**Kick-off: end feed unit for our 40 A lighting trunking**

Electrical contractors need a ready-made unit that brings a supply cable into the end of a lighting busbar run. At present they have no tidy, sealed way to do it overhead. We expect to sell 30,000 a year. It is a mid-priced catalogue item, so cost matters, but a call-back costs us more than a few grams of material.

**Electrical**
- Three phases, neutral and earth; 40 A, 230 to 400 V, 50 Hz.
- Insulation 690 V, impulse 4 kV, pollution degree 3.
- Fault current 6 kA (9.6 kA peak), cleared upstream.
- Casing no more than 30 K above ambient at full load.
- Earth terminal to casing: 0.1 ohm at most.

**Trunking side (fixed)**
- Steel casing end, 45.5 mm square outside.
- M6 joint bolt straight across, 47.5 mm from the mouth, in 6.4 mm holes, pulling about 2 kN. The joint also takes its earth from the casing at this bolt.
- Index hole 3.2 mm, 8 mm from the mouth.
- The next length's contact block reaches 30 mm into the mouth. It grips four bare ends, each 2 mm wide and 3.2 mm high, at 7.5 mm pitch, 12.5 mm below the axis and flush with the mouth.

**Cable side**
- Pg 21 entry, cable 13 to 18 mm, cores 6 to 10 mm².
- Terminals tightened to 1.2 N m must hold each core with at least 600 N.
- A 150 N load at the entry, along the cable or downwards, must not reach the terminals.

**Installation**
- The fitter connects the cable with the unit already bolted to its run, supply off.
- Live parts may be reached only with a tool. Opening and closing by hand should take less than 30 N.
- IP55 once joined and cabled.
- Within 300 mm long, gland included, and 85 mm square.
- 500 g at most, since it is held overhead in one hand.

# The design

### What the brief really asks

The unit is a short piece of trunking at one end and a cable box at the other. Three loads shape it. The joint bolt squeezes the casing with 2 kN. The cable pulls or hangs with 150 N at the gland. A fault pushes neighbouring bars apart: at 7.5 mm pitch the force is 2 × 10⁻⁷ × 9,600² / 0.0075, or about 2.5 N per mm of bar.

### Opening it overhead

The fitter must reach five terminals after the unit is bolted up. Side lids are one way. With terminals on two sides there would be two lids, and openings of 90 x 50 mm need 560 mm of seal between them. A hood that draws back along the cable needs one ring of about 230 mm and uncovers every side, so I choose the hood.

Two screws beside the gland hold it, so it needs a tool. Drawn back 115 mm, its mouth stands 44 mm behind the core funnels, and both the terminals and the cores are bare.

A flat gasket at the mouth would depend on the length tolerance of a 142 mm moulding. A sliding lip does not. The EPDM lip is 59.6 mm square, and the hood is 58.1 mm inside at that point, so each side bends by about 0.7 mm. The hood widens towards the back by 0.75 degrees a side, and the lip drags only over the last 9 mm or so.

### Five terminals behind a 45.5 mm casing

A terminal for 10 mm² needs 12.5 mm of pitch. Five in a row would put the outer centres 50 mm apart, but the casing is only 43.9 mm inside. The bars would have to spread again behind it, which costs length and copper. I place three terminals on one side and two on the other, in a block 40 mm high.

The four live bars start in one row. The outer two climb 25 mm at 45 degrees to the upper terminals. The inner two stay low and step outwards by 7.5 mm. Each is one piece of copper from contact tip to cable clamp, with no joint inside the unit. The section is 2 x 6 mm, so 40 A gives 3.3 A/mm²; the tips, whose size is fixed, see 6.3 A/mm². An outer bar, 176 mm along its climb, has 0.0175 × (0.161 / 12 + 0.015 / 6.4), or 0.28 milliohm, which makes 0.4 W a pole.

### Clamping the core without loading the plastic

A screw pressing directly on a core cuts strands. Instead, a steel cage surrounds the tail. The M4 screw stands on the tail and draws the cage outwards, and its floor presses the core against the copper. The opening is 5.3 x 6.6 mm and closes to 0.3 mm. The cage's strip laps to a double roof 4.05 mm thick, which gives one diameter of thread. At 1.2 N m the force is about 1.2 / (0.2 × 0.004), or 1,500 N.

When the cage is shut, a tongue on it leaves no gap over 1.3 mm in the entry, so a core cannot slip in behind the floor. The screw's 8 mm head sits behind a 6.5 mm driver hole and cannot fall out.

### Keeping the bars apart and the casing uncrushed

A glass-filled polyamide carrier fills the casing. Its 15 mm tube takes the joint bolt, insulates it and holds the walls apart. Its smallest section, cut back beside the casing's seam, is about 129 mm², so 2 kN gives roughly 16 MPa. The rims of the casing's bolt holes are swaged at 45 degrees into cones in the tube, which locks casing and carrier together.

A comb 70 mm from the mouth limits the bars' free run to 31 mm where they lie closest. At 2.5 N/mm the bending moment is 2.5 × 31² / 8, or 300 N mm. On a section modulus of 4 mm³ that is 75 MPa in the copper. Behind the comb the run is 59 mm, but the bars soon spread to 22.5 mm apart; at 0.8 N/mm that gives about 90 MPa, and the close stretch just behind the comb brings it to roughly 100 MPa. Lugs on the bars bear on the carrier's front wall and on the body's collars, and take the plugging force both ways.

### Where the cable's pull goes

If the gland sat in a hood held only at its mouth, the cable would pull the seal open. Instead, the gland plate is screwed to two stays that grow out of the body's bulkhead. The pull runs through plate, stays, bulkhead and carrier to the casing and joint bolt, and passes the terminals by. Each stay is a channel 24 mm wide, at its root 8.5 mm deep with 3 mm walls.

The casing enters the body's socket by 30.5 mm, between ribs that are 0.1 mm tight. Its end sinks 2 mm into a 6 mm foam gasket, a squeeze of one third.

### Closing the mouth

Until the run is joined, the four conductor ends lie bare and flush with the mouth, and someone may switch on a cabled unit that has no run on it. So each unit comes with an insulating cap, at the cost of one more moulding. It reaches 18 mm into the mouth, and its face stands 1 mm clear of the copper. A 2.9 x 13 tapping screw through the 3.2 mm index hole holds it, so it needs a tool, and the casing needs no further hole. The fitter takes it off to join the run. The instruction sheet says to keep it and to put it back whenever the run is taken off.

### Earth

A tinned copper strap, also 2 x 6 mm, runs from the fifth terminal to the casing's bare zinc inside. An M4 screw, nut and conical washer clamp it metal to metal, with no plastic in the stack to creep.

### Making 30,000 a year

- **Casing sleeve:** galvanised strip, punched and roll-formed to the trunking's own section with a lock seam, painted outside only, with a bare land round the far bolt hole for the joint's earth. The seam lies beside the bolt hole's rim.
- **Bars and strap:** blanked from 2 mm copper strip. One thickness serves all, and each live shape serves two poles.
- **Cages:** blanked, wrapped, tapped and case-hardened.
- **Carrier, body, terminal block:** injection-moulded PA6-GF30 V0. This asks for draft, and for holes that slides can reach.
- **Cover and gland plate:** injection-moulded PC-ABS V0. The cover's core leaves through the wide end, so the plate is a separate piece, welded in ultrasonically. The shared plastic makes that possible.
- **Mouth cap:** injection-moulded PC-ABS V0, with a slide for the screw's pilot hole.
- **Cover seal:** compression-moulded. The gasket and labels are die-cut.

Bought parts are the Pg 21 gland, M4 terminal screws, earth screw, nut and conical washer, five 3.5 x 16 tapping screws, one 2.9 x 13 tapping screw and two nylon washers.

### Order of assembly

1. Push the outer bars into the carrier, lift the inner ones into the comb, and lay in the earth nut, washer and strap.
2. Put gasket and seal on the body, push it over the five tails and drive two screws.
3. Slip cages with their screws over the tails, then fit the terminal block and its screw.
4. Press the sleeve into the socket, swage both rims and tighten the earth screw.
5. Fit the gland's body to its plate, weld the plate into the cover, add the gland's seal and cap nut, slide this hood on and drive its two screws with their washers.
6. Test pole order, earth and insulation, then apply the labels and screw the cap into the mouth.

### Check against the brief

- **Trunking interface:** listed sizes met, fit of the contact block not shown. 45.5 mm square, 6.4 mm bolt holes at 47.5 mm, index hole at 8 mm, four ends flush with the mouth; the carrier starts 31 mm in. But the ends are 3.2 mm high for only 15 mm and reach 6 mm at 18 mm, within the block's 30 mm. Unless its drawing shows room for that, the low part must be lengthened.
- **Joint bolt, 2 kN:** about 16 MPa in the tube, but each cone bears on only about 23 mm² seen along the bolt, or about 87 MPa; to be tested for crushing and creep, and widened if it gives.
- **Size:** met, 271 mm with the gland and 75.5 mm square; 274 mm long with the mouth cap on.
- **Mass:** missed, about 577 g against 500 g, with the mouth cap and its screw, about 14 g, taken off for joining. The steel sleeve alone is about 175 g. I keep its length for the deep socket. Its sheet must go from 0.8 to 0.5 mm, which saves 175 × 0.3 / 0.8, or about 66 g, and the mouldings must lose at least 11 g more. That only just reaches 500 g, so the lighter unit has to be weighed, and the swaged rims, the grip in the socket and the casing's earth path at fault current tested with the thinner sheet.
- **Insulation:** clearance met. It is 5.3 mm between bars with slot play, where 4 kV needs 3 mm. Creepage is estimated at 9.2 mm or more, which needs a polyamide of CTI 400 or better; to be tested.
- **Fault current:** to be tested. The bare tips rely on the contact block to prop them, and no current flows until the run is joined. By heat they stand 6 kA for (143 × 6.4 / 6,000)², or about 0.023 s; we need the upstream clearing time from you.
- **Casing temperature:** about 2 W over 0.05 m² suggests a 5 K rise; to be tested.
- **Earth, 0.1 ohm:** to be tested on every unit.
- **Cable entry:** met for Pg 21 and 13 to 18 mm. Cores met: 10 mm² is at most 5.1 mm thick, and the cage opens to 5.3 mm. Some five-core 10 mm² cables are thicker than 18 mm and will not fit.
- **Clamp force:** about 1,500 N against 600 N by calculation; to be tested.
- **150 N at the entry:** the load path avoids the terminals if the gland grips the cable, which isn't shown at 13 or 18 mm. Hung downwards, I estimate 1.7 mm of droop, and 700 N in one body screw if the socket ribs gave no help. To be tested.
- **Connection in place, tool needed:** met. Until the run is joined, the screwed cap covers the conductor ends.
- **Hood force:** about 20 N estimated, corners left out; to be tested.
- **IP55:** to be tested, joined and cabled. The lock seam depends on its mastic.
- **Cost:** not costed; parts, tools and labour have to be priced before release.

Two weak spots remain. The mouth cap guards the conductor ends only if it goes back on whenever the run is taken off, and the swaged sleeve does not come off for repair. The first stays open: is the instruction enough for you, or must the cap be tethered?

The model that follows does not have the lighter sleeve and mouldings. Because of the weight we cannot release the unit, unless you tell us that 577 g is acceptable. Either way, the other open points must be settled first.

design.py (build123d, millimetres) builds the pieces and their assembly, and ends with product, the parts list, where each made piece names the folder of its shop programs. Its other words: bodies: what moves as one, the first standing still; joins: how the copies of a body hold; joints: a tree, each at 0 in the pose drawn; after: joints that move first; holds_by: the pair that keeps a setting, or hand, or load; stops: copies that meet at the end of a range; couples: gears, screws, belts and cables; order: each copy with the way it comes from, and how far; show: about six seconds of the product at work; stands: false if it is held, hung or bolted down; mounted: what a wall, door or bench holds; set: formed after fitting; comes_out: pulls right out; part_of: the larger machine; yearly: how many are made in a year; spec: the ratings, loads, sizes and flows of such a product; tools: tool points with their payload.

FILE: design.py
"""End feed unit for lighting busbar trunking: 3L + N + PE, 40 A, 230 to 400 V, IP55."""
from math import cos, radians, sin, tan

from build123d import *


LENGTH, FLANGE = 244, 75.5
AXIS_Z = FLANGE / 2
DRAFT, WALL, RIB, PLAY, LEAD_IN = 0.6, 2.5, 2, 0.2, 0.8

# The joint of the next length seals its mouth and index hole: IP55 holds only when joined and cabled.
# The joint's clamp takes the earth from a land of bare zinc in and round the far bolt hole
SLEEVE, SLEEVE_L, SHEET, SLEEVE_R = 45.5, 138.5, 0.8, 0.8
BORE = SLEEVE - 2 * SHEET
SEAM_Z, SEAM_W, SEAM_ANGLE = 9, 7.4, 60
HEM_R, HEM_LEG, HEM_SET = 0.65, 6.3, 5  # the lock seam's hooks are pressed down until they lie on each other in mastic
SEAM_INSET = 2 * (HEM_R + SHEET) + 0.02  # each fold bears on the other edge
BOLT_X, BOLT_D = 47.5, 6.4
LIP_D, LIP_ANGLE = 9.4, 45  # the hole's rim is swaged into a cone of the bolt tube, and the joint bolt draws it tight
EARTH_X, EARTH_HOLE = 86, 4.5
INDEX_X, INDEX_D = 8, 3.2

# Mouth cap: covers the conductors' ends and comes off to join the run; its screw passes through the index hole
MOUTH_CAP_T, MOUTH_CAP_L, MOUTH_CAP_WALL = 3, 18, 2
MOUTH_BOSS, MOUTH_PILOT_D = (15, 6.4), 2.4
MOUTH_SCREW, MOUTH_SCREW_POINT = (2.9, 13, 5.6, 2.4), (0.7, 2.4)

# Cover: with the gland plate it is one stiff hood, which two screws hold and which draws back along the cable
COVER_X, COVER_MOUTH, COVER_R, COVER_WALL, COVER_TAPER, MOUTH_EDGE = 102, 61.5, 2.8, 1.8, 0.75, 0.6
FLANGE_L, SHOULDER_L, FLANGE_R, FLANGE_WALL, FLANGE_EDGE, SKIRT_EDGE = 5.5, 3, 6, 2, 2.5, 1
COVER_L = LENGTH - COVER_X
COVER_TRAVEL = 115  # bares the terminals and the cores

# Labels, unprinted
FILM = 0.1
RATING_X, RATING_SIZE = 153, (78, 38, 1.5)
WARNING_X, WARNING_Z, WARNING_SIZE = 196.5, -1.5, (8, 16, 0.5)

# Conductors, half-hard: four ends of 2 x 3.2 at 7.5, which the contact block of the next length grips and props
BAR_T, TIP_W, POLE_PITCH, ROW = 2, 3.2, 7.5, 12.5
INNER_Y, OUTER_Y = POLE_PITCH / 2, 1.5 * POLE_PITCH
TIP_L, BAR_W, LUG_W, LUG_L = 15, 6, 7.5, 5
SLOT, FLOAT = (BAR_T + 0.2, BAR_W + 0.2), 0.3  # room round a bar, and at each lug
CRANK_X, JOGGLE_X, STRAP_JOGGLE_X, JOGGLE_ANGLE = 54, 78, 100, 45
EYE_D, TOE_L, TOE_ANGLE = 12, 4, 15  # the strap's toe leads the sleeve over its eye
STRAP_Y, TOE_ROOT = (BORE - BAR_T) / 2, EYE_D / 2 + 1

# Carrier: holds the conductors apart and keeps the joint bolt from crushing the sleeve
NOSE_X, CARRIER_X, BARRIER_END, BARRIER_H = 31, 35, 56, 20.3
TUBE_D, TUBE_BORE = 15, 6.6
COMB_X, COMB_W, COMB_BEAM, SPINE_RIB_W = 70, 18, 6, 13
NUT_AF, NUT_H, NUT_BOSS, SPRING_WASHER, SPRING_WASHER_FREE = 7, 3.2, 6, (9, 4.3, 1), 1.3  # DIN 6796
STRAP_SEAT = STRAP_Y - BAR_T / 2 - PLAY
BOSS, BOSS_L, PILOT_D, CLEAR_D = 7.5, 16, 2.9, 3.8  # for 3.5 tapping screws
BODY_SCREWS_Z, BLOCK_SCREW_Y = (-ROW, ROW), 8

# Body: socket for the sleeve, bulkhead and two stays; its origin is the back of the bulkhead
BODY_X, BODY, BODY_R = 108, 57.6, 1.2
BULKHEAD_X, GROOVE_W, GROOVE_DEPTH = 145, 5.2, 3
NECK, NECK_R = BODY - 2 * GROOVE_DEPTH, 4
SOCKET, SOCKET_RIBS, SOCKET_RIB_W, SOCKET_GRIP, SOCKET_LEAD = SLEEVE + 1, 39, 2.6, SLEEVE - 0.1, 14
COLLAR_L, COLLAR = 4.5, (6, 10.8)
LIVE_COLLAR_L = 12  # in the socket, the live bars' collars reach well past the gasket that lies against them
CORE_STOP_T = 3  # a rib behind each cage keeps a thin core from running in beside the collar
PAD_L, WELL_D = 6.5, 7.2  # two pads hold the carrier clear of the gasket, with the screw heads sunk in them
CARRIER_END = BULKHEAD_X - WALL - PAD_L
STAY_Z, STAY_W, STAY_T = 20.3, 24, 3

# Terminals: rising cages for cores of 6 to 10 mm2, tightened to 1.2 N m
CAGE_L, CAGE_W, CAGE_T, CAGE_R, CAGE_OPEN = 10, 10.6, 2, 1, 5
ROOF_GAP, CAGE_SEAT = 0.05, 0.3  # the tail meets the cage's round corners this far from roof and floor
GUARD_W, GUARD_KNEE, GUARD_LEG, GUARD_ANGLE = 4, 1.3, 2.9, 45  # a tongue shuts the entry behind the rising floor
GUARD_L = GUARD_KNEE + GUARD_LEG * cos(radians(GUARD_ANGLE)) + CAGE_T / 2 * sin(radians(GUARD_ANGLE))
M4, M4_PITCH, TERMINAL_SCREW_L, EARTH_SCREW_L = 4, 0.7, 10, 8
BLOCK, POCKET, PARTITION, DRIVER_D = (55.6, 40), (25.1, 11.3), 1.4, 6.5
BLOCK_BACK, TAIL_SEAT, ENTRY_Y, ENTRY_D = 3, 2, 7.6, 5.4
FUNNEL_D, FUNNEL_L, FUNNEL_WALL = 8.6, 6, 1.3  # shrouds the core's insulation or a ferrule's collar
POCKET_L, POCKET_Y = COLLAR_L + CAGE_L + GUARD_L + 2 * PLAY, (POCKET[0] + PARTITION) / 2
TERMINAL_X = COLLAR_L + PLAY + CAGE_L / 2
TAIL_END = BULKHEAD_X + POCKET_L + TAIL_SEAT - FLOAT - PLAY
TERMINALS = {"L1": (-1, ROW), "L2": (-1, -ROW), "L3": (1, -ROW), "N": (1, ROW), "PE": (-1, 0)}  # side and height

# Seals, drawn unsqueezed
GASKET, GASKET_WINDOW = (SOCKET + 0.5, SOCKET + 0.5, 1.6), (33, 36, 1.6)  # fills the socket and covers the lock seam
GASKET_T = 6  # the sleeve's end squeezes it by a third
SEAL, SEAL_W, SEAL_BAND, SEAL_BORE = 59.6, 4.6, 54, NECK - 0.5  # stretched onto the neck
SEAL_ROOT, SEAL_TIP, SEAL_R = 2, 1, 2

# Gland plate, with the 28.5 hole of a Pg 21 gland (DIN 40430)
PLATE_T, PLATE_RIM, RIM_H, GLAND_HOLE = 3.5, 1.5, 1, 28.5
PLATE_RIB_Y, PLATE_RIB_L, PLATE_RIB_H = 22.5, 60, 8
PLATE = FLANGE - 2 * FLANGE_WALL - 2 * PLAY
PLATE_X = LENGTH - PLATE_T
STAY_L = PLATE_X - BULKHEAD_X
PLATE_SCREWS_Z = [side * (BODY - BOSS) / 2 for side in (-1, 1)]
PG21, PG21_PITCH, GLAND_THREAD_L, CABLE_D = 28.3, 1.588, 10, 18
GLAND_AF, GLAND_H, GLAND_RING, GLAND_HEX, GLAND_NECK, GLAND_BUSH = 33, 27, 1, 6.5, 17.5, 23.2
CAP_Z, CAP_HEX, CAP_D = 8.5, 8, 32.5
LOCKNUT_AF, LOCKNUT_H = 36, 7

# Fasteners
PAN_HEAD = (8, 3.1)
TAPPING_SCREW, TAPPING_POINT, TAPPING_PITCH = (3.5, 16, 6.6, 2.9), (0.7, 2.8), 1.575
NYLON_WASHER, NYLON_T = (8, 3.7), 0.5


def across(x, y=0, z=0):
    """The plane square to the unit's axis."""
    return Plane((x, y, z), x_dir=(0, 1, 0), z_dir=(1, 0, 0))


def level(x, y=0, z=0):
    return Plane((x, y, z), x_dir=(1, 0, 0), z_dir=(0, 0, 1))


def drafted(plane, w, h, length, r=0, taper=DRAFT, both=False):
    """A block of w x h on a plane that narrows over its length."""
    with BuildPart() as block:
        with BuildSketch(plane):
            RectangleRounded(w, h, r) if r else Rectangle(w, h)
        extrude(amount=length)
        if taper:
            sides = block.faces().sort_by(Axis(plane.origin, plane.z_dir))[1:-1]
            draft(sides, plane, taper if length > 0 else -taper)
        if both:
            mirror(about=plane)
    return block.part


def pilot(x, y=0, z=0):
    """The cored hole for a tapping screw that comes from the back."""
    with BuildPart() as pin:
        with BuildSketch(across(x, y, z)):
            Circle(PILOT_D / 2)
        extrude(amount=1.5 - BOSS_L, taper=DRAFT)
    return pin.part


def straights(legs, t):
    """The flat length of each leg. A leg is (length between mid-line corners, turn after it, inside radius)."""
    setbacks = [(r + t / 2) * tan(radians(min(abs(turn), 90) / 2)) for _, turn, r in legs]
    return [leg[0] - before - after for leg, before, after in zip(legs, [0] + setbacks, setbacks)]


def folded(start, heading, legs, t):
    """The section of a strip that is bent along its legs."""
    with BuildSketch() as strip:
        with BuildLine():
            at, way = Vector(start), Vector(heading)
            for flat, (_, turn, r) in zip(straights(legs, t), legs):
                edge = Line(at, at + way * flat)
                if turn:
                    edge = JernArc(edge @ 1, way, r + t / 2, turn)
                at, way = edge @ 1, edge % 1
        trace(line_width=t)
    return strip.sketch


def sleeve_legs():
    """From the upper hem of the lock seam round the tube to the lower one."""
    side, slope, knee = SLEEVE - SHEET, SEAM_INSET / sin(radians(SEAM_ANGLE)), SEAM_Z - SHEET
    run = slope * cos(radians(SEAM_ANGLE))
    return [(HEM_LEG, 180 + HEM_SET, HEM_R), (side / 2 - SEAM_Z, 90, SLEEVE_R), *[(side, 90, SLEEVE_R)] * 3,
            (side / 2 + knee - run, SEAM_ANGLE, SLEEVE_R), (slope, -SEAM_ANGLE, SLEEVE_R),
            (SEAM_W + SHEET, -180 - HEM_SET, HEM_R), (HEM_LEG, 0, 0)]


FOLD = HEM_R + SHEET / 2
SEAM_START = Vector(BORE / 2 - HEM_R, SEAM_Z + FOLD) + Vector(-FOLD, HEM_LEG - FOLD).rotate(Axis.Z, -HEM_SET)
BOLT_AXIS, PIERCED_D = Axis((BOLT_X, 0, 0), (0, 1, 0)), 5.7  # the bolt holes before swaging
NEAR_HOLES = [(BOLT_X, PIERCED_D), (EARTH_X, EARTH_HOLE)]
FAR_HOLES = [(INDEX_X, INDEX_D), (BOLT_X, PIERCED_D)]


def make_sleeve(swaged=True):
    slope = (LIP_D - BOLT_D - SHEET * sin(radians(LIP_ANGLE))) / 2 / cos(radians(LIP_ANGLE))
    rim = LIP_D / 2 + 1
    with BuildPart() as sleeve:
        with BuildSketch(Plane.YZ):
            add(folded(SEAM_START, Vector(0, -1).rotate(Axis.Z, -HEM_SET), sleeve_legs(), SHEET))
        extrude(amount=SLEEVE_L)
        for holes, depth in ((NEAR_HOLES, SLEEVE), (FAR_HOLES, -SLEEVE)):
            with BuildSketch(Plane.XZ):
                for x, d in holes:
                    with Locations((x, 0)):
                        Circle(d / 2)
            extrude(amount=depth, mode=Mode.SUBTRACT)
        if swaged:
            with Locations(Plane.XZ * Pos(BOLT_X, 0)):
                Hole(rim)
            with BuildSketch():
                add(folded((BOLT_X + rim, (SLEEVE - SHEET) / 2), (-1, 0), [(1, LIP_ANGLE, SHEET / 2), (slope, 0, 0)], SHEET))
                mirror(about=Plane.XZ)
            revolve(axis=BOLT_AXIS)
    return sleeve.part


def make_mouth_cap():
    spigot, floor = BORE - 2 * PLAY, MOUTH_CAP_WALL - MOUTH_CAP_T  # the floor stands clear of the conductors' ends
    inside = spigot - 2 * MOUTH_CAP_WALL
    with BuildPart() as cap:
        add(drafted(across(0), spigot, spigot, MOUTH_CAP_L, SLEEVE_R + PLAY))
        with Locations((0, spigot / 2 - SEAM_INSET - PLAY, SEAM_Z - 3)):  # room for the lock seam
            Box(LENGTH, SLEEVE, SLEEVE, align=Align.MIN, mode=Mode.SUBTRACT)
        add(drafted(across(0), SLEEVE, SLEEVE, -MOUTH_CAP_T, SLEEVE_R + SHEET))
        add(drafted(across(floor), inside, inside, MOUTH_CAP_L + MOUTH_CAP_T, taper=-DRAFT), mode=Mode.SUBTRACT)
        # screw boss, which lies against the sleeve behind the index hole
        add(drafted(across(floor, (BORE - MOUTH_BOSS[0]) / 2), *MOUTH_BOSS, INDEX_X + MOUTH_BOSS[1] / 2 - floor))
        with Locations((INDEX_X, BORE / 2, 0)):
            Cylinder(MOUTH_PILOT_D / 2, 2 * MOUTH_SCREW[1], rotation=(90, 0, 0), mode=Mode.SUBTRACT)
    return cap.part


def make_cover():
    tube, mouth, skirt = COVER_L - FLANGE_L - SHOULDER_L, COVER_MOUTH - 2 * COVER_WALL, FLANGE - 2 * FLANGE_WALL
    with BuildPart() as cover:
        add(drafted(across(0), COVER_MOUTH, COVER_MOUTH, tube, COVER_R, -COVER_TAPER))
        add(drafted(across(COVER_L), FLANGE, FLANGE, -FLANGE_L, FLANGE_R))
        loft(cover.faces().filter_by(Axis.X).sort_by(Axis.X)[1:3])  # sloping shoulder
        fillet(cover.edges().filter_by(Plane.YZ).filter_by_position(Axis.X, 1, COVER_L - 1), FLANGE_EDGE)
        add(drafted(across(0), mouth, mouth, COVER_L, COVER_R - COVER_WALL, -COVER_TAPER), mode=Mode.SUBTRACT)
        # recess for the gland plate
        add(drafted(across(COVER_L), skirt, skirt, -PLATE_T - RIM_H, FLANGE_R - FLANGE_WALL), mode=Mode.SUBTRACT)
        lip, ledge, back = cover.faces().filter_by(Axis.X).sort_by(Axis.X)
        fillet(lip.edges(), MOUTH_EDGE)
        chamfer(ledge.inner_wires()[0].edges(), SHOULDER_L)
        fillet(back.outer_wire().edges(), SKIRT_EDGE)
    return cover.part


def conductor_outline(rise=0, stretch=0):
    """Corners (x, z, radius) from the tip. One pair of lugs bears on the carrier's wall, the other on the bulkhead's collar."""
    front, rear = CARRIER_X + WALL + FLOAT, BULKHEAD_X - WALL - LIVE_COLLAR_L - FLOAT + stretch

    def edge(side):
        tip, bar, lug = side * TIP_W / 2, side * BAR_W / 2, side * LUG_W / 2
        knee = CRANK_X - bar * tan(radians(45 / 2))
        crank = [(knee, bar, 6 - bar), (knee + rise, rise + bar, 6 + bar)] if rise else []
        lugs = [(0, bar, 0.2), (0, lug, 0.3), (LUG_L, lug, 2), (LUG_L + 2, bar, 2)]
        return [(0, tip, 0.6), (TIP_L, tip, 2), (TIP_L + 3, bar, 2), *[(front + x, z, r) for x, z, r in lugs], *crank,
                *[(rear - x, rise + z, r) for x, z, r in lugs[::-1]], (TAIL_END + stretch, rise + bar, 0.5)]

    return edge(-1) + edge(1)[::-1]


def strap_outline(stretch=0):
    """Corners (x, z, radius) about the earth screw."""
    eye = EYE_D / 2
    upper = [(TAIL_END - EARTH_X + stretch, BAR_W / 2, 0.5), (eye + 3, BAR_W / 2, 2), (eye, eye, 2), (-TOE_ROOT - TOE_L, eye, 0.5)]
    return upper + [(x, -z, r) for x, z, r in upper[::-1]]


def joggle_legs(start, knee, step):
    slope = step / sin(radians(JOGGLE_ANGLE))
    rest = TAIL_END - knee - slope * cos(radians(JOGGLE_ANGLE))
    return [(knee - start, JOGGLE_ANGLE, BAR_T), (slope, -JOGGLE_ANGLE, BAR_T), (rest, 0, 0)]


INNER_LEGS = joggle_legs(0, JOGGLE_X, OUTER_Y - INNER_Y)
STRAP_LEGS = [(TOE_L, TOE_ANGLE, BAR_T), *joggle_legs(EARTH_X - TOE_ROOT, STRAP_JOGGLE_X, STRAP_Y - OUTER_Y)]


def copper_bar(corners, legs, start=(0, 0), heading=(1, 0)):
    """A strip on edge: its outline seen from the side, its bends seen from above."""
    with BuildPart() as bar:
        with BuildSketch(Plane.XZ) as outline:
            Polygon(*[(x, z) for x, z, _ in corners], align=None)
            for x, z, r in corners:
                fillet(outline.vertices().sort_by_distance((x, z))[0], r)
        extrude(amount=SLEEVE, both=True)
        with BuildSketch():
            add(folded(start, heading, legs, BAR_T))
        extrude(amount=SLEEVE, both=True, mode=Mode.INTERSECT)
    return bar.part


def make_outer_conductor():
    return copper_bar(conductor_outline(rise=2 * ROW), [(TAIL_END, 0, 0)])


def make_inner_conductor():
    return copper_bar(conductor_outline(), INNER_LEGS)


def make_earth_strap():
    heading = Vector(1, 0).rotate(Axis.Z, -TOE_ANGLE)
    with BuildPart() as strap:
        add(copper_bar(strap_outline(), STRAP_LEGS, Vector(-TOE_ROOT, 0) - heading * TOE_L, heading))
        with Locations(Plane.XZ):
            Hole(EARTH_HOLE / 2)
    return strap.part


def bolt_bore(side):
    """Half of the bolt tube's bore, which ends in the cone that the sleeve's lip lies on."""
    mouth, throat = (LIP_D + SHEET * tan(radians(LIP_ANGLE / 2))) / 2, (TUBE_BORE + BORE * tan(radians(DRAFT))) / 2
    foot = BORE / 2 - (mouth - throat) * tan(radians(LIP_ANGLE))
    with BuildPart() as pin:
        with BuildSketch(level(BOLT_X).rotated((90 - 90 * side, 0, 0))):
            Polygon((0, 0), (TUBE_BORE / 2, 0), (throat, foot), (mouth, BORE / 2), (mouth, SLEEVE), (0, SLEEVE), align=None)
        revolve(axis=BOLT_AXIS)
    return pin.part


def nut_pocket():
    """The room of the earth nut, of its spring washer at its free height, and of the screw's tip."""
    seat = Plane.XZ.offset(STRAP_SEAT) * Pos(EARTH_X, 0)
    with BuildPart() as pocket:
        with BuildSketch(seat):
            RegularPolygon((NUT_AF + PLAY) / 2, 6, major_radius=False)
        extrude(amount=-SPRING_WASHER_FREE - NUT_H)
        with Locations(seat):
            Cylinder(SPRING_WASHER[0] / 2 + PLAY, 2 * SPRING_WASHER_FREE)
            Cylinder(EARTH_HOLE / 2, 2 * NUT_BOSS)
    return pocket.part


def post_cores():
    """The two pilot holes in the carrier's end post, and the hollow between them."""
    hollow = drafted(across(CARRIER_END), BOSS - 2 * RIB, 2 * ROW - BOSS, RIB - BOSS_L, 1)
    return [hollow, *[pilot(CARRIER_END, z=z) for z in BODY_SCREWS_Z]]


def make_carrier():
    half, post = BORE / 2 - PLAY, CARRIER_END - BOSS_L
    comb = (COMB_X - WALL / 2, COMB_X + WALL / 2)  # braces the bars against the force of a short circuit
    link = (1.5 - STRAP_SEAT, 1.5 + WALL - STRAP_SEAT)  # passes behind the earth strap's toe

    def wall(x0, x1, y0, y1, height, both=True):
        return drafted(level((x0 + x1) / 2, (y0 + y1) / 2), x1 - x0, y1 - y0, -height, both=both)

    with BuildPart() as carrier:
        add(wall(CARRIER_X, CARRIER_X + WALL, -half + 1, half - 1, BARRIER_H))  # front wall
        add(wall(NOSE_X, post + RIB, -RIB / 2, RIB / 2, BARRIER_H))  # spine
        add(wall(COMB_X, post + RIB, -SPINE_RIB_W / 2, SPINE_RIB_W / 2, RIB / 2))
        add(wall(post, BULKHEAD_X, -BOSS / 2, BOSS / 2, ROW + BOSS / 2))  # end post, which the body is screwed to
        split(bisect_by=across(CARRIER_END), keep=Keep.BOTTOM)
        for y in (-POLE_PITCH, POLE_PITCH):  # barriers between the poles
            add(wall(NOSE_X, BARRIER_END, y - RIB / 2, y + RIB / 2, BARRIER_H, both=False))
        add(wall(*comb, -half + 1, half - 1, COMB_BEAM / 2))
        add(wall(*comb, -COMB_W / 2, COMB_W / 2, BARRIER_H, both=False))
        for side in (-1, 1):
            add(drafted(level(COMB_X, side * OUTER_Y), 2 * WALL, SLOT[0], COMB_BEAM, taper=-DRAFT, both=True), mode=Mode.SUBTRACT)
            add(drafted(level(COMB_X, side * INNER_Y, LUG_W / 2 + FLOAT - ROW), 2 * WALL, SLOT[0], -ROW, taper=-DRAFT), mode=Mode.SUBTRACT)
            add(wall(NOSE_X, comb[1], *sorted((side * half, side * (half - WALL))), half))  # side wall
        add(wall(*comb, -half + 1, link[1], EYE_D / 2))
        add(wall(COMB_X, EARTH_X, *link, EYE_D / 2))
        add(wall(EARTH_X - EYE_D / 2, EARTH_X + EYE_D / 2, -STRAP_SEAT, NUT_BOSS - STRAP_SEAT, EYE_D / 2))
        with BuildSketch(Plane.XZ):  # spacer tube of the joint bolt
            with Locations((BOLT_X, 0)):
                Circle(TUBE_D / 2)
        extrude(amount=half - 1, both=True)
        with Locations((0, half - SEAM_INSET - PLAY, SEAM_Z - 3)):  # room for the lock seam
            Box(LENGTH, SLEEVE, SLEEVE, align=Align.MIN, mode=Mode.SUBTRACT)
        with BuildSketch(across(CARRIER_X, 0, -ROW)):
            with GridLocations(POLE_PITCH, 0, 4, 1):
                Rectangle(*SLOT)
        extrude(amount=WALL, mode=Mode.SUBTRACT)
        add([bolt_bore(-1), bolt_bore(1), nut_pocket(), *post_cores()], mode=Mode.SUBTRACT)
    return carrier.part


def wiring_room():
    """The room between the two stays."""
    return drafted(across(0), FLANGE, 2 * STAY_Z, STAY_L, taper=-DRAFT)


def screw_well(z):
    """The room of a body screw's head."""
    with BuildPart() as pin:
        with BuildSketch(across(-PAD_L, 0, z)):
            Circle(WELL_D / 2)
        extrude(amount=PAD_L, taper=-DRAFT)
    return pin.part


def stay():
    """A channel that ties the gland plate to the bulkhead and ends in a screw boss."""
    depth = BODY / 2 - STAY_Z
    with BuildPart() as channel:
        add(drafted(level(STAY_L / 2, 0, STAY_Z), STAY_L + WALL, STAY_W, depth))
        add(drafted(level(STAY_L / 2 - WALL, 0, BODY / 2), STAY_L, STAY_W - 2 * STAY_T, STAY_T - depth, 0.5), mode=Mode.SUBTRACT)
        add(drafted(level(STAY_L, 0, STAY_Z), 2 * BOSS_L, BOSS, depth))
        split(bisect_by=across(STAY_L), keep=Keep.BOTTOM)
        chamfer(channel.edges().group_by(Axis.X)[-1].sort_by(Axis.Z)[-1], LEAD_IN)
    return channel.part


def socket_ribs():
    """Eight crush ribs that grip the sleeve beside its stiff corners; they open toward the mouth to lead it in."""
    tip = BODY_X + LEAD_IN - BULKHEAD_X
    with BuildPart() as ribs:
        for turn in range(0, 360, 90):
            add(drafted(across(-WALL, SOCKET_RIBS / 2), SOCKET_RIB_W, SOCKET + RIB, tip + WALL), rotation=(turn, 0, 0))
        Box(LENGTH, SOCKET_GRIP, SOCKET_GRIP, mode=Mode.SUBTRACT)
        for length, taper in ((SOCKET_LEAD, DRAFT), (RIB, 20)):
            add(drafted(across(tip + length), SOCKET_GRIP, SOCKET_GRIP, -length, taper=-taper), mode=Mode.SUBTRACT)
    return ribs.part


def make_body():
    front = BODY_X - BULKHEAD_X
    with BuildPart() as body:
        for x, t in ((front, RIB), (front + RIB + GROOVE_W, RIB), (-WALL, WALL)):  # the flanks of the seal groove and the bulkhead guide the cover
            with BuildSketch(across(x)):
                RectangleRounded(BODY, BODY, BODY_R)
            extrude(amount=t)
            chamfer(body.edges().group_by(Axis.X)[-1], LEAD_IN)
        with BuildSketch(Plane.YZ):
            RectangleRounded(NECK, NECK, NECK_R)
        extrude(amount=front)
        add(drafted(across(-WALL), SOCKET, SOCKET, front, SLEEVE_R + SHEET, -DRAFT), mode=Mode.SUBTRACT)
        add(socket_ribs())
        add(stay())
        add(stay(), rotation=(180, 0, 0))
        add(wiring_room(), mode=Mode.SUBTRACT)
        add(drafted(across(0, BLOCK_SCREW_Y), BOSS, BOSS, -BOSS_L, 3))
        add([pilot(0, BLOCK_SCREW_Y), *[pilot(STAY_L, z=z) for z in PLATE_SCREWS_Z]], mode=Mode.SUBTRACT)
        for z in BODY_SCREWS_Z:
            add(drafted(across(-WALL, 0, z), COLLAR[1], COLLAR[1], -PAD_L, 4))
            add(screw_well(z), mode=Mode.SUBTRACT)
            with Locations(across(-PAD_L, 0, z)):
                Hole(CLEAR_D / 2, WALL)
        for name, (side, z) in TERMINALS.items():  # a collar round each tail lengthens the creepage path
            reach = COLLAR_L if name == "PE" else LIVE_COLLAR_L
            for length in (COLLAR_L + WALL / 2, -reach - WALL / 2):
                add(drafted(across(-WALL / 2, side * OUTER_Y, z), *COLLAR, length, 1))
            add(drafted(across(0, side * ENTRY_Y, z), ENTRY_D, CORE_STOP_T, COLLAR_L))
            add(drafted(across(COLLAR_L, side * OUTER_Y, z), *SLOT, -COLLAR_L - WALL - reach, taper=-DRAFT), mode=Mode.SUBTRACT)
    return body.part


def terminal_pocket(side, z):
    """The room of a cage, with a seat that keeps the tail's tip clear of the entry."""
    with BuildPart() as room:
        add(drafted(across(0, side * POCKET_Y, z), *POCKET, POCKET_L, 0.6))
        add(drafted(across(POCKET_L, side * OUTER_Y, z), *SLOT, TAIL_SEAT))
    return room.part


def make_terminal_block():
    back = POCKET_L + BLOCK_BACK
    with BuildPart() as block:
        add(drafted(across(0), *BLOCK, back, 2.5))
        for side, z in TERMINALS.values():  # pocket, funnel for the core, hole for the screwdriver
            add(terminal_pocket(side, z), mode=Mode.SUBTRACT)
            with BuildSketch(across(back, side * ENTRY_Y, z)):
                Circle(FUNNEL_D / 2 + FUNNEL_WALL)
            extrude(amount=FUNNEL_L, taper=DRAFT)
            with BuildSketch(level(back, side * ENTRY_Y, z)):
                Polygon((-BLOCK_BACK, 0), (FUNNEL_L, 0), (FUNNEL_L, FUNNEL_D / 2), (2, FUNNEL_D / 2 - 0.1),
                        (0, ENTRY_D / 2), (-BLOCK_BACK, ENTRY_D / 2), align=None)
            revolve(axis=Axis((0, side * ENTRY_Y, z), (1, 0, 0)), mode=Mode.SUBTRACT)
            with Locations((TERMINAL_X, side * BLOCK[0] / 2, z)):
                Cylinder(DRIVER_D / 2, 4 * WALL, rotation=(90, 0, 0), mode=Mode.SUBTRACT)
        add(drafted(across(back, POCKET_Y), POCKET[0], POCKET[1] - 1, WALL - back, 0.6), mode=Mode.SUBTRACT)  # screw well
        with Locations(across(WALL, BLOCK_SCREW_Y)):
            Hole(CLEAR_D / 2, WALL)
    return block.part


ROOF_T = 2 * CAGE_T + ROOF_GAP
ROOF_TOP, CAGE_SIDE = CAGE_SEAT + ROOF_T, BAR_T + CAGE_OPEN + 2 * CAGE_SEAT + CAGE_T
CAGE_START = (CAGE_W / 2 - CAGE_T - 0.7, CAGE_SEAT + CAGE_T / 2)
CAGE_LEGS = [(CAGE_START[0] + (CAGE_W - CAGE_T) / 2, 90, CAGE_R), (CAGE_SIDE, 90, CAGE_R), (CAGE_W - CAGE_T, 90, CAGE_R),
             (CAGE_SIDE + CAGE_T + ROOF_GAP, 90, CAGE_R), (CAGE_W - CAGE_T, 0, 0)]
GUARD_LEGS = [(GUARD_KNEE, -GUARD_ANGLE, CAGE_R), (GUARD_LEG, 0, 0)]


def make_terminal_cage():  # one strip, whose ends lap as a double roof that is tapped through both
    with BuildPart() as cage:
        with BuildSketch(Plane.YZ):
            add(folded(CAGE_START, (-1, 0), CAGE_LEGS, CAGE_T))
        extrude(amount=CAGE_L / 2, both=True)
        with BuildSketch(Plane.XZ):
            add(folded((CAGE_L / 2, CAGE_START[1] - CAGE_SIDE), (1, 0), GUARD_LEGS, CAGE_T))
        extrude(amount=GUARD_W / 2, both=True)
        with Locations((0, 0, ROOF_TOP)):
            Hole(M4 / 2, ROOF_T)
    return cage.part


def make_gland_plate():
    r, inside, flat = FLANGE_R - FLANGE_WALL - PLAY, PLATE - 2 * PLATE_RIM, LOCKNUT_AF / 2 + PLAY
    stay_end = STAY_Z + STAY_L * tan(radians(DRAFT))
    with BuildPart() as plate:
        add(drafted(across(-RIM_H), PLATE, PLATE, RIM_H + PLATE_T, r))
        # the rim is welded ultrasonically to the cover's ledge; its energy director is drawn melted down
        add(drafted(across(-RIM_H), inside, inside, RIM_H, r - PLATE_RIM), mode=Mode.SUBTRACT)
        for y in (-PLATE_RIB_Y, PLATE_RIB_Y):  # a frame of ribs passes the pull of the stays to the cover
            add(drafted(across(0, y), RIB, PLATE_RIB_L, -PLATE_RIB_H))
        with BuildSketch(Plane.XZ):  # its cross ribs keep the locknut from turning and lead the stays to their screws
            Polygon((0, flat), (0, stay_end - PLAY), (-PLATE_RIB_H, flat + 1.6), (-PLATE_RIB_H, flat + PLAY), align=None)
            mirror(about=Plane.XZ)
        extrude(amount=PLATE_RIB_Y, both=True)
        with BuildSketch(Plane.YZ):
            Circle(GLAND_HOLE / 2)
            with Locations(*[(0, z) for z in PLATE_SCREWS_Z]):
                Circle(CLEAR_D / 2)
        extrude(amount=PLATE_T, taper=-DRAFT, mode=Mode.SUBTRACT)
    return plate.part


def make_sleeve_gasket():
    with BuildPart() as gasket:
        with BuildSketch(Plane.YZ):
            RectangleRounded(*GASKET)
            RectangleRounded(*GASKET_WINDOW, mode=Mode.SUBTRACT)
        extrude(amount=-GASKET_T)
    return gasket.part


def seal_flare(x, root, tip):
    """A square that widens from its root at x to the seal's front face."""
    with BuildPart() as flare:
        for plane, size in ((across(x), root), (across(-SEAL_W), tip)):
            with BuildSketch(plane):
                RectangleRounded(size, size, SEAL_R)
        loft()
    return flare.part


def seal_hollow():
    """The room under the lip."""
    return seal_flare(-SEAL_ROOT, SEAL_BAND + 0.6, SEAL - 2 * SEAL_TIP)


def make_cover_seal():  # a band with a thin lip that leans toward the mouth, so that water presses it onto the cover
    with BuildPart() as seal:
        add(seal_flare(0, SEAL_BAND + 1, SEAL))
        add(seal_hollow(), mode=Mode.SUBTRACT)
        with BuildSketch(Plane.YZ):
            RectangleRounded(SEAL_BAND, SEAL_BAND, SEAL_R)
        extrude(amount=-SEAL_W)
        with BuildSketch(Plane.YZ):
            RectangleRounded(SEAL_BORE, SEAL_BORE, NECK_R)
        extrude(amount=-SEAL_W, mode=Mode.SUBTRACT)
    return seal.part


def label(w, h, r):
    with BuildPart() as film:
        with BuildSketch():
            RectangleRounded(w, h, r)
        extrude(amount=FILM)
    return film.part


def make_rating_label():
    return label(*RATING_SIZE)


def make_warning_label():
    return label(*WARNING_SIZE)


def hexagon(af, z, h):
    """Spanner flats with blunted corners."""
    with BuildPart() as flats:
        with BuildSketch(level(0, 0, z)):
            RegularPolygon(af / 2, 6, major_radius=False)
            Circle(0.555 * af, mode=Mode.INTERSECT)
        extrude(amount=h)
    return flats.part


def make_gland_body():
    with BuildPart() as gland:
        add(hexagon(GLAND_AF, GLAND_RING, GLAND_HEX - GLAND_RING))
        with BuildSketch(level(0, 0, -GLAND_THREAD_L)):
            Circle(PG21 / 2)
        extrude(amount=GLAND_THREAD_L + GLAND_NECK)
        with Locations((0, 0, GLAND_NECK)):
            CounterBoreHole(CABLE_D / 2 + 0.4, GLAND_BUSH / 2, GLAND_NECK - GLAND_HEX)
    return gland.part


def make_gland_seal():
    with BuildPart() as seal:
        with BuildSketch(Plane.XZ):
            Polygon((CABLE_D / 2, GLAND_HEX), (GLAND_BUSH / 2, GLAND_HEX), (GLAND_BUSH / 2, GLAND_NECK + 3),
                    (CABLE_D / 2 + 0.6, GLAND_H - 2), (CABLE_D / 2, GLAND_H - 2), align=None)
        revolve(axis=Axis.Z)
    return seal.part


def make_gland_cap_nut():
    with BuildPart() as nut:
        with BuildSketch(level(0, 0, CAP_Z)):
            Circle(CAP_D / 2)
        extrude(amount=GLAND_H - CAP_Z)
        fillet(nut.edges().sort_by(Axis.Z)[-1], 3)
        add(hexagon(GLAND_AF, CAP_Z, CAP_HEX))
        with BuildSketch(Plane.XZ):  # thread, then the cone that closes the seal on the cable
            Polygon((0, CAP_Z), (PG21 / 2, CAP_Z), (PG21 / 2, GLAND_NECK + 2.5), (GLAND_BUSH / 2, GLAND_NECK + 3),
                    (CABLE_D / 2 + 0.6, GLAND_H - 2), (CABLE_D / 2 + 0.6, GLAND_H), (0, GLAND_H), align=None)
        revolve(axis=Axis.Z, mode=Mode.SUBTRACT)
    return nut.part


def make_nut(af, h, d):
    with BuildPart() as nut:
        with BuildSketch():
            RegularPolygon(af / 2, 6, major_radius=False)
        extrude(amount=h)
        Hole(d / 2)
    return nut.part


def make_washer(outside, inside, t):
    with BuildPart() as washer:
        Cylinder(outside / 2, t, align=(Align.CENTER, Align.CENTER, Align.MIN))
        Hole(inside / 2)
    return washer.part


def make_screw(d, length, head_d, head_h, point=(3.1, 0.5), six_lobe=False):
    with BuildPart() as screw:
        with BuildSketch(Plane.XZ) as half:
            Polygon((0, -length), (point[0] / 2, -length), (d / 2, point[1] - length), (d / 2, 0),
                    (head_d / 2, 0), (head_d / 2, head_h), (0, head_h), align=None)
            fillet(half.vertices().sort_by_distance((head_d / 2, head_h))[0], 0.6 * head_h)
        revolve(axis=Axis.Z)
        with BuildSketch(level(0, 0, head_h)):
            if six_lobe:
                Circle(d / 2)
                with PolarLocations(d / 2, 6):
                    Circle(0.15 * d, mode=Mode.SUBTRACT)
            else:
                Rectangle(d, d / 4)
                Rectangle(d / 4, d)
        extrude(amount=-0.6 * head_h, mode=Mode.SUBTRACT)
        if six_lobe:  # with a slot for a flat blade
            with Locations((0, 0, head_h)):
                Box(0.8, head_d, 2, mode=Mode.SUBTRACT)
    return screw.part


def on_axis(x, y=0, z=0, turn=(0, 0, 0)):
    return Location((x, y, AXIS_Z + z), turn)


def facing_back(x, y=0, z=0):
    return across(x, y, AXIS_Z + z).location


def on_cover(x, z=0):
    return on_axis(COVER_X, -COVER_MOUTH / 2, z, (0, 0, -COVER_TAPER)) * Location((x - COVER_X, 0, 0), (90, 0, 0))


GLAND_X = PLATE_X + PLATE_T
BEHIND_STRAP = on_axis(EARTH_X, BAR_T / 2 - STRAP_Y, 0, (-90, 0, 0))
CAGES = [on_axis(BULKHEAD_X + TERMINAL_X, side * (OUTER_Y + BAR_T / 2), z, (-90 * side, 0, 0)) for side, z in TERMINALS.values()]

if __name__ == "__main__":
    outer, inner, cage = make_outer_conductor(), make_inner_conductor(), make_terminal_cage()
    terminal_screw = make_screw(M4, TERMINAL_SCREW_L, *PAN_HEAD)
    tapping_screw = make_screw(*TAPPING_SCREW, TAPPING_POINT)
    washer = make_washer(*NYLON_WASHER, NYLON_T)
    assembly = Compound(children=[
        on_axis(0) * make_sleeve(),  # Sleeve-1
        on_axis(0) * make_carrier(),  # Carrier-1
        *[on_axis(0, y, -ROW) * outer for y in (-OUTER_Y, OUTER_Y)],  # Outer conductor
        on_axis(0, -INNER_Y, -ROW, (180, 0, 0)) * inner,  # Inner conductor-1
        on_axis(0, INNER_Y, -ROW) * inner,  # Inner conductor-2
        on_axis(EARTH_X, -STRAP_Y) * make_earth_strap(),  # Earth strap-1
        BEHIND_STRAP * make_washer(*SPRING_WASHER),  # Spring washer-1
        BEHIND_STRAP * Pos(0, 0, SPRING_WASHER[2]) * make_nut(NUT_AF, NUT_H, M4),  # Earth nut-1
        on_axis(EARTH_X, -SLEEVE / 2, 0, (90, 0, 0)) * make_screw(M4, EARTH_SCREW_L, *PAN_HEAD, six_lobe=True),  # Earth screw-1
        on_axis(BULKHEAD_X) * make_body(),  # Body-1
        on_axis(BULKHEAD_X - WALL) * make_sleeve_gasket(),  # Sleeve gasket-1
        on_axis(BODY_X + RIB + (GROOVE_W + SEAL_W) / 2) * make_cover_seal(),  # Cover seal-1
        *[facing_back(BULKHEAD_X - PAD_L, 0, z) * tapping_screw for z in BODY_SCREWS_Z],  # Body screw
        on_axis(BULKHEAD_X) * make_terminal_block(),  # Terminal block-1
        *[place * cage for place in CAGES],  # Terminal cage
        *[place * Pos(0, 0, TERMINAL_SCREW_L) * terminal_screw for place in CAGES],  # Terminal screw
        facing_back(BULKHEAD_X + WALL, BLOCK_SCREW_Y) * tapping_screw,  # Block screw-1
        on_axis(PLATE_X) * make_gland_plate(),  # Gland plate-1
        *[facing_back(GLAND_X, 0, z) * washer for z in PLATE_SCREWS_Z],  # Sealing washer
        *[facing_back(GLAND_X + NYLON_T, 0, z) * tapping_screw for z in PLATE_SCREWS_Z],  # Plate screw
        facing_back(GLAND_X) * make_gland_body(),  # Gland body-1
        facing_back(GLAND_X) * make_washer(GLAND_AF, PG21, GLAND_RING),  # Gland ring-1
        facing_back(GLAND_X) * make_gland_seal(),  # Gland seal-1
        facing_back(GLAND_X) * make_gland_cap_nut(),  # Gland cap nut-1
        facing_back(PLATE_X - LOCKNUT_H) * make_nut(LOCKNUT_AF, LOCKNUT_H, PG21),  # Gland locknut-1
        on_axis(COVER_X) * make_cover(),  # Cover-1
        on_cover(RATING_X) * make_rating_label(),  # Rating label-1
        on_cover(WARNING_X, WARNING_Z) * make_warning_label(),  # Warning label-1
        on_axis(0) * make_mouth_cap(),  # Mouth cap-1
        on_axis(INDEX_X, SLEEVE / 2, 0, (-90, 0, 0)) * make_screw(*MOUTH_SCREW, MOUTH_SCREW_POINT),  # Mouth screw-1
    ])


def copies(name, count):
    return [f"{name}-{k + 1}" for k in range(count)]


def put(what, way, travel):
    return {"put": what if isinstance(what, list) else [what], "from": way, "travel": travel}


def thread(male, d, pitch, z0, z1):
    return {"male": male, "d": d, "pitch": pitch, "from": [0, 0, z0], "to": [0, 0, z1]}


FRONT, BACK, NEAR = [-1, 0, 0], [1, 0, 0], [0, -1, 0]
GLAND = {"bought": "cable gland PG21 with flat cap nut, cable 13 to 18 mm, nylon, IP68", "material": "PA6", "finish": "#d5d9da plastic"}
GLAND_RUBBER = {**GLAND, "material": "rubber NBR", "finish": "black rubber"}
TAILS = ["Outer conductor-1", "Inner conductor-1", "Inner conductor-2", "Outer conductor-2", "Earth strap-1"]
POLES = [{"name": name, "side": side, "at": list(place.position), "tail": tail, "cage": f"Terminal cage-{k}", "screw": f"Terminal screw-{k}"}
         for k, ((name, (side, _)), place, tail) in enumerate(zip(TERMINALS.items(), CAGES, TAILS), 1)]
UNSCREWED = {f"plate screw {k}": round(360 * (TAPPING_SCREW[1] - PLATE_T) / TAPPING_PITCH) for k in (1, 2)}

product = {
    "name": "End feed unit for lighting busbar trunking, 40 A",
    "yearly": 30000,
    "pieces": {
        "Sleeve": {"folder": "sleeve", "material": "galvanised steel DX51D", "finish": "#eef0f2 paint", "inside": "#55585c zinc steel", "set": True},
        "Carrier": {"folder": "carrier", "material": "PA6-GF30 V0", "finish": "#8a2a2a plastic"},
        "Outer conductor": {"folder": "outer_conductor", "material": "copper ETP", "finish": "copper"},
        "Inner conductor": {"folder": "inner_conductor", "material": "copper ETP", "finish": "copper"},
        "Earth strap": {"folder": "earth_strap", "material": "copper ETP", "finish": "tin"},
        "Body": {"folder": "body", "material": "PA6-GF30 V0", "finish": "#a9adb3 plastic"},
        "Terminal block": {"folder": "terminal_block", "material": "PA6-GF30 V0", "finish": "#a9adb3 plastic"},
        "Terminal cage": {"folder": "terminal_cage", "material": "steel DC01", "finish": "zinc steel"},
        "Gland plate": {"folder": "gland_plate", "material": "PC-ABS V0", "finish": "#c9cccc plastic"},
        "Cover": {"folder": "cover", "material": "PC-ABS V0", "finish": "#c9cccc plastic"},
        "Sleeve gasket": {"folder": "sleeve_gasket", "material": "foam", "finish": "black rubber"},  # closed-cell EPDM sponge
        "Cover seal": {"folder": "cover_seal", "material": "rubber EPDM", "finish": "black rubber"},
        "Rating label": {"folder": "rating_label", "material": "polyester film", "finish": "#e4e6f0 plastic"},
        "Warning label": {"folder": "warning_label", "material": "polyester film", "finish": "#f5dc14 plastic"},
        "Mouth cap": {"folder": "mouth_cap", "material": "PC-ABS V0", "finish": "#c9cccc plastic"},
        "Earth screw": {"bought": "six-lobe pan head screw ISO 14583 M4x8, slotted", "material": "steel", "finish": "zinc steel", "grams": 1.7,
                        "threads": [thread(True, M4, M4_PITCH, 0, -EARTH_SCREW_L)]},
        "Spring washer": {"bought": "conical spring washer M4, DIN 6796, 4.3 x 9 x 1", "material": "spring steel", "finish": "zinc steel", "grams": 0.4},
        "Earth nut": {"bought": "ISO4032 M4"},
        "Terminal screw": {"bought": "ISO7045 M4x10"},
        "Body screw": {"bought": "TAPPING 3.5x16"},
        "Block screw": {"bought": "TAPPING 3.5x16"},
        "Plate screw": {"bought": "TAPPING 3.5x16"},
        "Mouth screw": {"bought": "TAPPING 2.9x13"},
        "Sealing washer": {"bought": "plastic washer M3.5, 3.7 x 8 x 0.5, nylon", "material": "PA6", "finish": "white plastic", "grams": 0.02},
        "Gland body": {**GLAND, "grams": 14, "threads": [thread(True, PG21, PG21_PITCH, GLAND_RING, -GLAND_THREAD_L),
                                                         thread(True, PG21, PG21_PITCH, GLAND_HEX, GLAND_NECK)]},
        "Gland ring": {**GLAND_RUBBER, "grams": 0.4},
        "Gland seal": {**GLAND_RUBBER, "grams": 3.6},
        "Gland cap nut": {**GLAND, "grams": 8.4, "threads": [thread(False, PG21, PG21_PITCH, CAP_Z, GLAND_NECK + 2.5)]},
        "Gland locknut": {**GLAND, "grams": 4.1, "threads": [thread(False, PG21, PG21_PITCH, 0, LOCKNUT_H)]},
    },
    "bodies": {
        "frame": ["Sleeve-1"],
        "cover": ["Cover-1", "Rating label-1", "Warning label-1", "Gland plate-1", "Gland body-1", "Gland ring-1", "Gland seal-1",
                  "Gland locknut-1", *copies("Sealing washer", 2)],
        **{name: [screw] for name, screw in zip(UNSCREWED, copies("Plate screw", 2))},
        "cap nut": ["Gland cap nut-1"],
        **{f"{part} {p['name']}": [p[part]] for p in POLES for part in ("screw", "cage")},
    },
    "joins": [["Sleeve-1", "Carrier-1", "crimp"],  # the two swaged lips
              ["Sleeve-1", "Body-1", "press"], ["Gland plate-1", "Cover-1", "weld"],  # crush ribs; ultrasonic weld
              ["Rating label-1", "Cover-1", "glue"], ["Warning label-1", "Cover-1", "glue"]],  # self-adhesive
    "joints": [
        {"name": "cover", "type": "slide", "on": "frame", "moves": "cover", "at": [COVER_X, 0, AXIS_Z], "axis": BACK,
         "range": [0, COVER_L], "after": UNSCREWED, "comes_out": True, "holds_by": ["Body-1", "Gland plate-1"]},
        *[{"name": name, "type": "screw", "on": "frame", "moves": name, "at": [GLAND_X, 0, AXIS_Z + z], "axis": BACK,
           "pitch": TAPPING_PITCH, "range": [0, turn], "comes_out": True} for (name, turn), z in zip(UNSCREWED.items(), PLATE_SCREWS_Z)],
        {"name": "gland", "type": "screw", "on": "cover", "moves": "cap nut", "at": [GLAND_X, 0, AXIS_Z], "axis": FRONT,
         "pitch": PG21_PITCH, "range": [360 * (CAP_Z - z) / PG21_PITCH for z in (GLAND_NECK, GLAND_HEX)], "comes_out": True},
        *[{"name": f"screw {p['name']}", "type": "hinge", "on": "frame", "moves": f"screw {p['name']}", "at": p["at"],
           "axis": [0, -p["side"], 0], "range": [0, 360 * CAGE_OPEN / M4_PITCH]} for p in POLES],
        *[{"name": f"cage {p['name']}", "type": "slide", "on": "frame", "moves": f"cage {p['name']}", "at": p["at"],
           "axis": [0, p["side"], 0], "range": [0, CAGE_OPEN]} for p in POLES],
    ],
    "couples": [{"follows": f"cage {p['name']}", "drive": f"screw {p['name']}", "ratio": M4_PITCH / 360, "between": [p["cage"], p["screw"]]} for p in POLES],
    "stops": [{"joint": "cover", "at": 0, "between": ["Gland plate-1", "Body-1"]},
              *[{"joint": f"cage {p['name']}", "at": at, "between": [p["cage"], p["tail"]]} for p in POLES for at in (0, CAGE_OPEN)]],
    "order": [
        {"put": ["Carrier-1"]},
        put(copies("Outer conductor", 2), BACK, 140),
        {"put": copies("Inner conductor", 2), "path": [[39, 0, 0], [0, 0, -20]]},
        put("Earth nut-1", NEAR, 10),
        put("Spring washer-1", NEAR, 10),
        put("Earth strap-1", NEAR, 20),
        # the cover seal is stretched over the body's front flange into its groove
        {"group": "body", "steps": [{"put": ["Body-1"]}, put("Sleeve gasket-1", FRONT, 40), put("Cover seal-1", FRONT, 40)]},
        put("@body", BACK, 60),
        put(copies("Body screw", 2), BACK, 125),
        *[{"group": p["name"], "steps": [{"put": [p["cage"]]}, put(p["screw"], [0, p["side"], 0], 10)]} for p in POLES],
        *[put("@" + p["name"], BACK, 110) for p in POLES],
        put("Terminal block-1", BACK, 115),
        put("Block screw-1", BACK, 125),
        put("Sleeve-1", FRONT, 145),  # pressed into the socket and onto its gasket, then swaged
        put("Earth screw-1", NEAR, 15),
        {"group": "gland", "steps": [{"put": ["Gland plate-1"]}, put("Gland locknut-1", FRONT, 15), put("Gland ring-1", BACK, 10),
                                     put("Gland body-1", BACK, 15)]},
        {"group": "hood", "steps": [{"put": ["Cover-1"]}, put("@gland", BACK, 15),
                                    put("Gland seal-1", BACK, 20), put("Gland cap nut-1", BACK, 25)]},
        put("@hood", BACK, 145),
        put(copies("Sealing washer", 2), BACK, 35),
        put(copies("Plate screw", 2), BACK, 45),
        put(["Rating label-1", "Warning label-1"], NEAR, 10),
        put("Mouth cap-1", FRONT, 25),
        put("Mouth screw-1", [0, 1, 0], 20),
    ],
    "show": [
        {"move": UNSCREWED, "seconds": 0.8},
        {"move": {"cover": COVER_TRAVEL}, "seconds": 1.1},
        {"move": {f"screw {name}": 1800 for name in TERMINALS}, "seconds": 1.8},
        {"move": {"cover": 0}, "seconds": 1.1},
        {"move": dict.fromkeys(UNSCREWED, 0), "seconds": 0.8},
        {"move": {"gland": 360}, "seconds": 0.8},
    ],
    "stands": False,
    "mounted": ["Sleeve-1"],
    "part_of": "lighting busbar trunking",
    "spec": {
        "size": [MOUTH_CAP_T + GLAND_X + GLAND_H, FLANGE, FLANGE], "grams": 500,
        "volts": 400, "amps": 40, "hz": 50, "ka": 6, "bil_kv": 4, "watts_lost": 2, "ip": "IP55",  # fault, impulse and loss figures
        "mates": [["Gland plate-1", "gland hole PG21"], ["Sleeve-1", "trunking end 45.5 x 45.5"]],
        "swap": {"pull": BACK, "grip": "Sleeve-1", "release": "joint bolt of the run", "live": False, "tools": True},
        "loads": [{"on": "Gland body-1", "newtons": 150, "way": BACK}, {"on": "Gland body-1", "newtons": 150, "way": [0, 0, -1]},
                  {"joint": "screw L1", "newton_metres": 1.2}],
        # the hand turns a screwdriver, and rated is its torque in N mm
        "work": [{"drive": "screw L1", "by": "hand", "out": "cage L1", "travel": CAGE_OPEN, "newtons": 600, "rated": 1200}],
    },
}
